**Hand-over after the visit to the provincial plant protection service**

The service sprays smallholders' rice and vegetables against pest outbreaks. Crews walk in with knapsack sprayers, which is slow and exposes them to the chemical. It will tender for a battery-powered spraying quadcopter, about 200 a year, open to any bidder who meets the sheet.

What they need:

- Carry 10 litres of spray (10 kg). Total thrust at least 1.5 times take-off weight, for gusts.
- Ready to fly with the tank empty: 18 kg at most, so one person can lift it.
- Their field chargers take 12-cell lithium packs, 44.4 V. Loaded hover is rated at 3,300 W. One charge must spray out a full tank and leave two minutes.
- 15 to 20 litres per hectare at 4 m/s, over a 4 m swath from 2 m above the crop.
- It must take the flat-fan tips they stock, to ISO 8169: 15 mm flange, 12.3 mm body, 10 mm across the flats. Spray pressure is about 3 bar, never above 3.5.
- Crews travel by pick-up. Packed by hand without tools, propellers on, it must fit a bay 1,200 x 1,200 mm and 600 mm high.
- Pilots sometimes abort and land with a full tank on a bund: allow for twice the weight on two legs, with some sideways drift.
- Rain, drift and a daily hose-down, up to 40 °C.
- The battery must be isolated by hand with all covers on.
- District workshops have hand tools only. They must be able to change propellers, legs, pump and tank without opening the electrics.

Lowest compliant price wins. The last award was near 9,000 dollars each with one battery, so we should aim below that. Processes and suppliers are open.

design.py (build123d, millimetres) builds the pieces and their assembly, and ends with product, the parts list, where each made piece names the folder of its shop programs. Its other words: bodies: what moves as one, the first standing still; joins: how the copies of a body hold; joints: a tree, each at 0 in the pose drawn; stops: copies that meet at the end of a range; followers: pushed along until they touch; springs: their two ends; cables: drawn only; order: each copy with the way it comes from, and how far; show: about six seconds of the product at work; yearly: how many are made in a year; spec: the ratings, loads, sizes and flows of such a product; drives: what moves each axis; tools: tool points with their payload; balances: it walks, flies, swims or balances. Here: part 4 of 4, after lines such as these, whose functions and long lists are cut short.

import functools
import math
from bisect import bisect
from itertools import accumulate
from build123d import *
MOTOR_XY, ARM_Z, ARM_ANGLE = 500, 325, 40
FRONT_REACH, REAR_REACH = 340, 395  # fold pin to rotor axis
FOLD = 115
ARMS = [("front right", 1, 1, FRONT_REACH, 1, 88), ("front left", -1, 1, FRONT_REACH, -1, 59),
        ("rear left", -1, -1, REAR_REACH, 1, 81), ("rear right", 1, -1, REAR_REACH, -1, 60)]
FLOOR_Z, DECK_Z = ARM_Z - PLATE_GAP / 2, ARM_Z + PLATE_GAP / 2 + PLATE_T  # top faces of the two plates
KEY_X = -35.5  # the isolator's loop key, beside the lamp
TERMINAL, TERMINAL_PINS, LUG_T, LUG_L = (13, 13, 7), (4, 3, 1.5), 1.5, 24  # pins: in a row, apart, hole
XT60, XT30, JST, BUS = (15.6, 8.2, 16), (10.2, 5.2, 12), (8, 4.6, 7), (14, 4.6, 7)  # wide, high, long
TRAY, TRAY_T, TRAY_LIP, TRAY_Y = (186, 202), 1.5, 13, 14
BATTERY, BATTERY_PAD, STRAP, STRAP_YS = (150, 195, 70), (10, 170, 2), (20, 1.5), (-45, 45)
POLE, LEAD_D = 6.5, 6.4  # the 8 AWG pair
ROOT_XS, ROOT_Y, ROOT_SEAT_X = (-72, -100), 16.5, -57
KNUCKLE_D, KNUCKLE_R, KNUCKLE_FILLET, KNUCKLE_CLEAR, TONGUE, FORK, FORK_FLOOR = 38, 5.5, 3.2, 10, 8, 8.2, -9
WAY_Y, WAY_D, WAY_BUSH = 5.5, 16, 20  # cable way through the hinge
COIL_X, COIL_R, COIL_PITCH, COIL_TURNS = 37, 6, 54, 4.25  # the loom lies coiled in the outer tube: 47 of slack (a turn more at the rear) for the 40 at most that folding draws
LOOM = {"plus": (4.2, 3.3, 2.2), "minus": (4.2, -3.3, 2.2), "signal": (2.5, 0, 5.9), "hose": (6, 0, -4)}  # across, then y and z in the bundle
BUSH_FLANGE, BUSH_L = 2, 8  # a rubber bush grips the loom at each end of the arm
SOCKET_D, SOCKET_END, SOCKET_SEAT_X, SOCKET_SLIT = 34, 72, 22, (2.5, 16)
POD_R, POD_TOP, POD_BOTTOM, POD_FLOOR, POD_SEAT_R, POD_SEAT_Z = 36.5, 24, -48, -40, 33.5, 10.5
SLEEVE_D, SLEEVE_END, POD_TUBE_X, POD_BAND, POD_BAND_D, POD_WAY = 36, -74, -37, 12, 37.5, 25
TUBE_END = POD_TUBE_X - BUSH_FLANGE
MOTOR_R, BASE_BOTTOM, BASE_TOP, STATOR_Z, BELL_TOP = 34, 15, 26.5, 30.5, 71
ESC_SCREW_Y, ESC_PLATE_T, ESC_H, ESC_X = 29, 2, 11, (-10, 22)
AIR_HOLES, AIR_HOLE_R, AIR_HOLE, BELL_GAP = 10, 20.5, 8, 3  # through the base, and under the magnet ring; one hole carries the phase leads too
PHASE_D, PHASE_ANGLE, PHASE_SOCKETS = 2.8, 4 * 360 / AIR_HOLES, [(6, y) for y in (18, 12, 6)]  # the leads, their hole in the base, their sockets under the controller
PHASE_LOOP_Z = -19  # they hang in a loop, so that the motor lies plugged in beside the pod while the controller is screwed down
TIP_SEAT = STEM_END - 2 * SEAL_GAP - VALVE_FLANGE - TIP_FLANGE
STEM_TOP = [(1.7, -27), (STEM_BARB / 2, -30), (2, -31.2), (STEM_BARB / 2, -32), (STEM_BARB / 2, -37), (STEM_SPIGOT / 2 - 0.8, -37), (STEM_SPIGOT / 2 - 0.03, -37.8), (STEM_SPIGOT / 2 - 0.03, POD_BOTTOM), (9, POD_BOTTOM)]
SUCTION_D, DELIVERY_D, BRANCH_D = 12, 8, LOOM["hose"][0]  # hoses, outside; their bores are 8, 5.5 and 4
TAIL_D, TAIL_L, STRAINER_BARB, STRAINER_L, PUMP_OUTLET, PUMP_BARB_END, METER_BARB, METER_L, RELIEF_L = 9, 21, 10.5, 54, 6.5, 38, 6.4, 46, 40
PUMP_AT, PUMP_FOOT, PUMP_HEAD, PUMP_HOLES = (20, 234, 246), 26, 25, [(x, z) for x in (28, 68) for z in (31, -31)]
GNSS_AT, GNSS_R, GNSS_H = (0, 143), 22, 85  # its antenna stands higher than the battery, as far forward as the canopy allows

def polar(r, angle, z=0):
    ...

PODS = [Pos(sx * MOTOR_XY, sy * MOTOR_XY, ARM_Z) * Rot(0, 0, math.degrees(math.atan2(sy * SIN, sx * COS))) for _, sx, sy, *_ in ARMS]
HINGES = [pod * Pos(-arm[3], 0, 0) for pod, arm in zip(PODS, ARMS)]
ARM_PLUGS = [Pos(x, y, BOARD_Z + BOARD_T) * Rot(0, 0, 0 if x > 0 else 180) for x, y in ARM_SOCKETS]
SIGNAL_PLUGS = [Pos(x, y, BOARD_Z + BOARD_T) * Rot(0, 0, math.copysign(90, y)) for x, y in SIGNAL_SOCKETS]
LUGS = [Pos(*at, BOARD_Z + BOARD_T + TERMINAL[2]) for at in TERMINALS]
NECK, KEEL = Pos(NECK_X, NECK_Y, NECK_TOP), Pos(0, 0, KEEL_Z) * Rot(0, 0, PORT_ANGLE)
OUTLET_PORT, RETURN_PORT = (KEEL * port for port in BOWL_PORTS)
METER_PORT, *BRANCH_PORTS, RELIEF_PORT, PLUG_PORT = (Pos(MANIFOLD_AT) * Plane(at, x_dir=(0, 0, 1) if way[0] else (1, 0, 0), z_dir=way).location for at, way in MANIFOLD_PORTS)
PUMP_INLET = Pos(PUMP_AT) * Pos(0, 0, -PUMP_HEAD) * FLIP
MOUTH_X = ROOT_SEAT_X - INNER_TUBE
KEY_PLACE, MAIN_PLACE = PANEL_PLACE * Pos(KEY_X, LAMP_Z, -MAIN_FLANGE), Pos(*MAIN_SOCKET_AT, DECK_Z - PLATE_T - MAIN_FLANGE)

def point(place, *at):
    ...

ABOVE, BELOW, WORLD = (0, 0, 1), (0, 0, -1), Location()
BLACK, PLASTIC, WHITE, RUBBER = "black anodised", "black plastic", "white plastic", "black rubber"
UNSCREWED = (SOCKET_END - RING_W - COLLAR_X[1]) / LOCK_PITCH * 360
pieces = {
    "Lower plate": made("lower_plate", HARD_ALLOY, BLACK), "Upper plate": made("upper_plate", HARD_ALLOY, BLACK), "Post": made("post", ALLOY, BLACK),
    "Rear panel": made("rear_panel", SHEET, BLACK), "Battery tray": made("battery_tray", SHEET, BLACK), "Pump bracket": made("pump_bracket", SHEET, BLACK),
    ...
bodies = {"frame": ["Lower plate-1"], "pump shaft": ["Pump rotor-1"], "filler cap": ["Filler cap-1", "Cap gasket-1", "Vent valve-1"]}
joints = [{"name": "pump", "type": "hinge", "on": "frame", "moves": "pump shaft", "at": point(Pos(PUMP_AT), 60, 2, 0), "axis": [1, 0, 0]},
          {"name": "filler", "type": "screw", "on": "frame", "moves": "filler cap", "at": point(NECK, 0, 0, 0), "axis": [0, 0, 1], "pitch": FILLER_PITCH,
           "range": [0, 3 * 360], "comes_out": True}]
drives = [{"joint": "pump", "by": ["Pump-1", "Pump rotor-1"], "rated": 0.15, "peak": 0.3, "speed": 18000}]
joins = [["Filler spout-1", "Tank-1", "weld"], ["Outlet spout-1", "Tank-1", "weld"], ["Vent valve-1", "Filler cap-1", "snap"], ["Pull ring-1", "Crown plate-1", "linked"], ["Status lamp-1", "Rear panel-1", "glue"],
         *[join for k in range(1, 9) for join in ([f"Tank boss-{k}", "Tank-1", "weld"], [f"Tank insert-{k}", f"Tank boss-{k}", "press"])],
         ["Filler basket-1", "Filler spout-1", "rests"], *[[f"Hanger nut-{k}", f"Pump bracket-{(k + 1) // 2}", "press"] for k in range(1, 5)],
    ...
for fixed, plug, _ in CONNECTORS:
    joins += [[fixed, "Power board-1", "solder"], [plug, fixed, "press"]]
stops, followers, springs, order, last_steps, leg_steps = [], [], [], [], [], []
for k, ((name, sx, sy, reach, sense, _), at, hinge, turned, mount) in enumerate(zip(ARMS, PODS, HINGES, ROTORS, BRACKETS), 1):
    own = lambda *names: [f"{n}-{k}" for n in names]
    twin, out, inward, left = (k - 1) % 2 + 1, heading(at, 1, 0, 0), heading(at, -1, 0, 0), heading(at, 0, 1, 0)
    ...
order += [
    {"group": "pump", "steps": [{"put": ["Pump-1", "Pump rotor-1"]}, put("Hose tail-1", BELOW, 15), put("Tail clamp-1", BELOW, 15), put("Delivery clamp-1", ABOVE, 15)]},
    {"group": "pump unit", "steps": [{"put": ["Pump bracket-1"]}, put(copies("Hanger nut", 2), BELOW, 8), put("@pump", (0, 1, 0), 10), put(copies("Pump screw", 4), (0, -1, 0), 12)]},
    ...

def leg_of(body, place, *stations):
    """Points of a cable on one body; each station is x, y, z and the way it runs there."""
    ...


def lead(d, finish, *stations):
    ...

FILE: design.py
def through_arm(name, reach, hinge, at, y, z):
    """In by the inner tube's bush, past the fold pin, along the outer tube in a slack coil, and out by the pod's bush; y and z are the place in the bundle."""
    twist, turns = 2 * math.pi * COIL_R / COIL_PITCH, COIL_TURNS + (reach - FRONT_REACH) / COIL_PITCH
    coil = [(COIL_X + k * COIL_PITCH / 4, y + COIL_R * c, z + COIL_R * s, 1, -twist * s, twist * c) for k in range(1, round(4 * turns)) for c, s, _ in [polar(1, 90 * k)]]
    return (leg_of("frame", hinge, *[(x, y + aside, z, 1, 0, 0) for x, aside in ((MOUTH_X - BUSH_FLANGE, 0), (MOUTH_X + BUSH_L, 0), (ROOT_SEAT_X, WAY_Y), (FORK_FLOOR - 9, WAY_Y))])
            + leg_of(f"{name} arm", hinge, (SOCKET_SEAT_X, y + WAY_Y, z, 1, 0, 0), *coil)
            + leg_of(f"{name} arm", at, (TUBE_END - BUSH_L, y, z, 1, 0, 0), (POD_TUBE_X, y, z, 1, 0, 0)))


def phase_loop(n):
    """Stations of a phase lead: down from its socket, round the loop, and up past the controller and through the base to the winding."""
    socket, hole = Vector(PHASE_SOCKETS[n]), Vector(polar(AIR_HOLE_R, PHASE_ANGLE)) + polar(0.6 * PHASE_D, 60 + 120 * n)
    middle, across = (socket + hole) / 2, hole - socket
    return [*[(socket.X, socket.Y, z, *BELOW) for z in (POD_SEAT_Z - ESC_H, PHASE_LOOP_Z)], (middle.X, middle.Y, PHASE_LOOP_Z - across.length / 2, *across),
            *[(hole.X, hole.Y, z, *ABOVE) for z in (PHASE_LOOP_Z, STATOR_Z - 3)]]


HOSE, RED_WIRE, BLACK_WIRE, SIGNAL = "#e8e4c8 plastic", "red rubber", RUBBER, "grey rubber"
HOSE_Z = FLOOR_Z + BRANCH_D / 2 + 0.5
# from the manifold over the plate's front edge to each arm; the rear ones lie on the plate, beside the board's cover
HOSE_WAYS = [[(-31, 194, 316, 0.2, -1, 0), (-4, 152, 318, 1, -0.7, 0), (58, 141, 320, 1, 0.1, 0)],
             [(-56, 194, 317, 0.15, -1, 0.05), (-54, 168, 318, -0.1, -1, 0.05), (-73, 151, 320, -1, 0, 0.05)],
             [(-66, 192, 311, 0.2, -1, -0.05), (-64, 160, HOSE_Z, 0, -1, 0), (-68, 70, HOSE_Z, 0, -1, 0), (-68, -46, HOSE_Z, 0, -1, 0), (-49, -74, 311, 1, -0.7, 0.1), (-34, -100, 318, 0, -1, 0.2)],
             [(-41, 194, 314, 0.2, -1, 0), (-14, 138, 311, 1, -1, -0.05), (68, 64, HOSE_Z, 0, -1, 0), (68, -46, HOSE_Z, 0, -1, 0), (49, -74, 311, -1, -0.7, 0.1), (34, -100, 318, 0, -1, 0.2)]]
cables = []
for (name, sx, sy, reach, *_), at, hinge, power, signal, port, hose_way in zip(ARMS, PODS, HINGES, ARM_PLUGS, SIGNAL_PLUGS, BRANCH_PORTS, HOSE_WAYS):
    mirrored = lambda *stations: leg_of("frame", WORLD, *[(sx * x, y, z, sx * u, v, w) for x, y, z, u, v, w in stations])
    for (d, y, z), finish in ((LOOM["plus"], RED_WIRE), (LOOM["minus"], BLACK_WIRE)):
        o = y * sx * sy  # how much further inside the first bend this lead lies
        way = ([(78 - o, 41, 319, 0, 1, 0.1), (78 - o, 118, 327, 0, 1, 0)] if sy > 0 else
               [(78 - o, -41, 319, 0, -1, 0.15), (56, -68 + o, 325, -1, -0.2, 0.1), (34 - o, -96, 327, 0, -1, 0)])
        cables += [{"d": d, "finish": finish, "through": leg_of("frame", power, (XT60[2], y, XT60[1] / 2, 1, 0, 0)) + mirrored(*way)
                    + through_arm(name, reach, hinge, at, y, z) + leg_of(f"{name} arm", at, (ESC_X[0], 2 * y, 4, 1, 0, 0))}]
    d, y, z = LOOM["signal"]
    way = [(28, 56 * sy, 315.5, 0, sy, 0), *([(44, 96, 331, 0.6, 1, 0), (72, 136, 331, 0.8, 1, 0)] if sy > 0 else [(30, -96, 332, 0.2, -1, 0)])]
    cables += [{"d": d, "finish": SIGNAL, "through": leg_of("frame", signal, (JST[2], 0, JST[1] / 2, 1, 0, 0)) + mirrored(*way)
                + through_arm(name, reach, hinge, at, y, z) + leg_of(f"{name} arm", at, (ESC_X[0], y, z, 1, 0, 0))}]
    d, y, z = LOOM["hose"]
    cables += [{"d": d, "finish": HOSE, "through": leg_of("frame", port, (0, 0, 15, 0, 0, 1)) + leg_of("frame", WORLD, *hose_way)
                + through_arm(name, reach, hinge, at, y, z) + leg_of(f"{name} arm", at, (-23, y, z, 1, 0, 0), (0, 0, STEM_TOP[0][1], 0, 0, -1))}]
    cables += [{"d": PHASE_D, "finish": BLACK_WIRE, "through": leg_of(f"{name} arm", at, *phase_loop(n))} for n in range(len(PHASE_SOCKETS))]
KEY_BACK, SOCKET_FOOT = point(KEY_PLACE, 0, 0, -6)[1:], point(MAIN_PLACE, 0, 0, -6)[1:]
PLUS_LUG, MINUS_LUG = ((*point(at, 0, -LUG_L, LUG_T / 2), 0, 1, 0) for at in LUGS)
cables += [lead(LEAD_D, finish, (x, TRAY_Y - BATTERY[1] / 2, DECK_Z + 44, 0, -1, 0), (x, *point(MAIN_PLACE, 0, 0, 26)[1:], 0, 0, -1)) for x, finish in ((-POLE, RED_WIRE), (POLE, BLACK_WIRE))]
cables += [
    lead(LEAD_D, BLACK_WIRE, (POLE, *SOCKET_FOOT, 0, 0, -1), (7.5, -86, 313, 0, 1, 0), MINUS_LUG),  # main socket to board
    lead(LEAD_D, RED_WIRE, (-POLE, *SOCKET_FOOT, 0, 0, -1), (-11, -130, 314, -0.4, -1, 0.1), (KEY_X + POLE, *KEY_BACK, 0, -1, 0)),  # main socket to loop key
    lead(LEAD_D, RED_WIRE, (KEY_X - POLE, *KEY_BACK, 0, 1, 0), (-28, -136, 315, 0.6, 1, -0.25), (-15, -100, 312, 0.2, 1, 0), PLUS_LUG),  # loop key to board
    {"d": SUCTION_D, "finish": HOSE, "through": leg_of("frame", OUTLET_PORT, (0, 0, STRAINER_L, 0, 0, 1))
     + leg_of("frame", WORLD, (62, 98, 114, -0.15, 1, 0.3), (28, 192, 152, -0.3, 1, 0.4)) + leg_of("frame", PUMP_INLET, (0, 0, TAIL_L, 0, 0, -1))},  # strainer to pump

    {"d": DELIVERY_D, "finish": HOSE, "through": leg_of("frame", Pos(PUMP_AT), (0, 0, PUMP_BARB_END, 0, 0, 1))
     + leg_of("frame", WORLD, (-5, 225.5, 310.5, -50, -17, 0)) + leg_of("frame", METER_PORT, (0, 0, METER_L, 0, 0, -1))},  # pump to meter
    {"d": DELIVERY_D, "finish": HOSE, "through": leg_of("frame", RELIEF_PORT, (0, 0, RELIEF_L, 0, 0, 1))
     + leg_of("frame", WORLD, (-55, 180, 132, 0.1, -1, -0.2), (-42, 70, 110, 0, -1, -0.1)) + leg_of("frame", RETURN_PORT, (0, 0, 15, 0, 0, -1))},  # relief valve to sump
    lead(4, BLACK_WIRE, (56, 0, 315.6, 1, 0, 0), (70, 0, 316, 1, 0, 0.1), (90, 30, 328, 0, 1, 0.2), (78, 112, 338, -0.3, 1, 0), (64, 160, 328, 0, 1, -0.3), (64, 205, 311, 0.1, 1, -0.4), (72, 236, 277, 0, 0, -1)),  # pump supply
    lead(3.5, BLACK_WIRE, (-56, 0, 315.6, -1, 0, 0), (-78, 0, 314, -1, 0, 0)),  # power module supply
    lead(3, SIGNAL, (-92, -21, 312, 0, -1, 0), (-88, -70, 322, 0.4, -1, 0.2), (-69, -98, 346, 0, 0, 1), (-62, -122, 364, 0.3, -1, 0), (-36, -146, 356, 1, 0, 0)),  # 5 V
    lead(3.5, SIGNAL, (-23, 0, 315.3, -1, 0, 0), (-42, 0, 321.5, -1, 0, 0), (-63, 0, 321.5, -1, 0, 0), (-80, -22, 330, 0, -1, 0.3), (-69, -76, 333, 0.2, -1, 0),
         (-65, -95, 346, 0, 0, 1), (-56, -116, 362, 0.4, -1, 0), (-36, -137, 356, 1, 0, 0)),  # bus
    lead(2.5, SIGNAL, (0, -172.5, 325, 0, 1, 0), (-20, -134, 334, -0.7, 1, 0.1), (-46, -106, 337, -1, 0.4, 0), (-64, -101, 346, -0.2, 0, 1), (-68, -128, 360, 0, -1, 0), (-36, -155, 356, 1, 0, 0)),  # status lamp
    lead(3, SIGNAL, (-36, -165, 356, -1, 0, 0), (-76, -140, 358, -0.5, 1, 0), (-99, -80, 351, 0, 1, 0), (-99, 60, 351, 0, 1, 0), (-102, 122, 352, 0, 1, 0), (-87, 140, 353, 1, 0, 0)),  # radio receiver
    lead(3, SIGNAL, (36, -146, 356, 1, 0, 0), (98, -80, 351, 0, 1, 0), (98, 100, 351, 0, 1, 0), (50, 122, 356, -1, 0, 0), (12, 136, 390, -0.2, 0.2, 1), (10, 138, DECK_Z + GNSS_H - 14, 0, 0, 1)),  # satellite receiver
    lead(2.5, SIGNAL, (36, -153, 356, 1, 0, 0), (101.5, -80, 351, 0, 1, 0), (101.5, 100, 351, 0, 1, 0), (78, 128, 362, -1, 0.4, 0), (60, 134, 346, 0, 0, -1), (44, 152, 331, -1, 1, -0.2),
         (2, 198, 314, -0.5, 1, -0.7), (-8, 214, 276, 0, 0.1, -1), (-21.5, 217, 258, -1, 0, 0)),  # flow meter
    lead(2.5, SIGNAL, (36, -160, 356, 1, 0, 0), (104.5, -80, 351, 0, 1, 0), (104.5, 100, 351, 0, 1, 0), (82, 134, 362, -1, 0.3, 0), (64, 138, 346, 0, 0, -1), (68, 160, 332, 0.1, 1, -0.3),
         (69, 205, 311, 0.1, 1, -0.4), (80, 236, 277, 0, 0, -1)),  # pump command
]

NAMES = [arm[0] for arm in ARMS]
ALONG_ARMS = {f"{name} rotor": (sx * sy * ARM_ANGLE - angle) * sense % 180 + 10 for name, sx, sy, _, sense, angle in ARMS}  # a little askew, to pass the filler cap
product = {
    "name": "Crop-spraying quadcopter, 10 litres",
    "yearly": 200,
    "pieces": pieces, "bodies": bodies, "joins": joins, "joints": joints, "stops": stops, "followers": followers, "springs": springs, "drives": drives, "cables": cables, "order": order,
    "tools": [{"on": "Tank-1", "at": [0, 0, 235], "payload_kg": 10}],
    "balances": True,
    "show": [{"move": {**{f"{name} lock": UNSCREWED for name in NAMES}, **ALONG_ARMS}, "seconds": 0.6},
             {"move": {f"{name} fold": FOLD for name in NAMES}, "seconds": 1.1}, {"move": {f"{name} fold": 0 for name in NAMES}, "seconds": 1.1},
             {"move": {f"{name} lock": 0 for name in NAMES}, "seconds": 0.5},
             {"move": {**{f"{name} rotor": 1800 for name in NAMES}, "pump": 2880}, "seconds": 3.2, "steady": True}],
    "spec": {"grams": 15000,
             "volts": 44.4, "watts": 3300,
             "loads": [{"on": f"Motor bell-{k}", "newtons": 105, "way": [0, 0, 1]} for k in range(1, 5)] + [{"in": "Tank-1", "bar": 0.025}, {"in": "Manifold-1", "bar": 3.5}],
             "flows": [{"of": "water", "in": point(NECK, 0, 0, 20), "out": point(OUTLET_PORT, 0, 0, 13), "bore": 5},
                       *[{"of": "water", "bar": 3.5, "in": point(METER_PORT, 0, 0, 13), "out": point(port, 0, 0, 13), "bore": 3.5} for port in BRANCH_PORTS],
                       *[{"of": "water", "bar": 3.5, "in": point(at, 0, 0, STEM_TOP[0][1] - 1), "out": point(at, 0, 0, TIP_SEAT - 8), "bore": 1} for at in PODS]]},
}
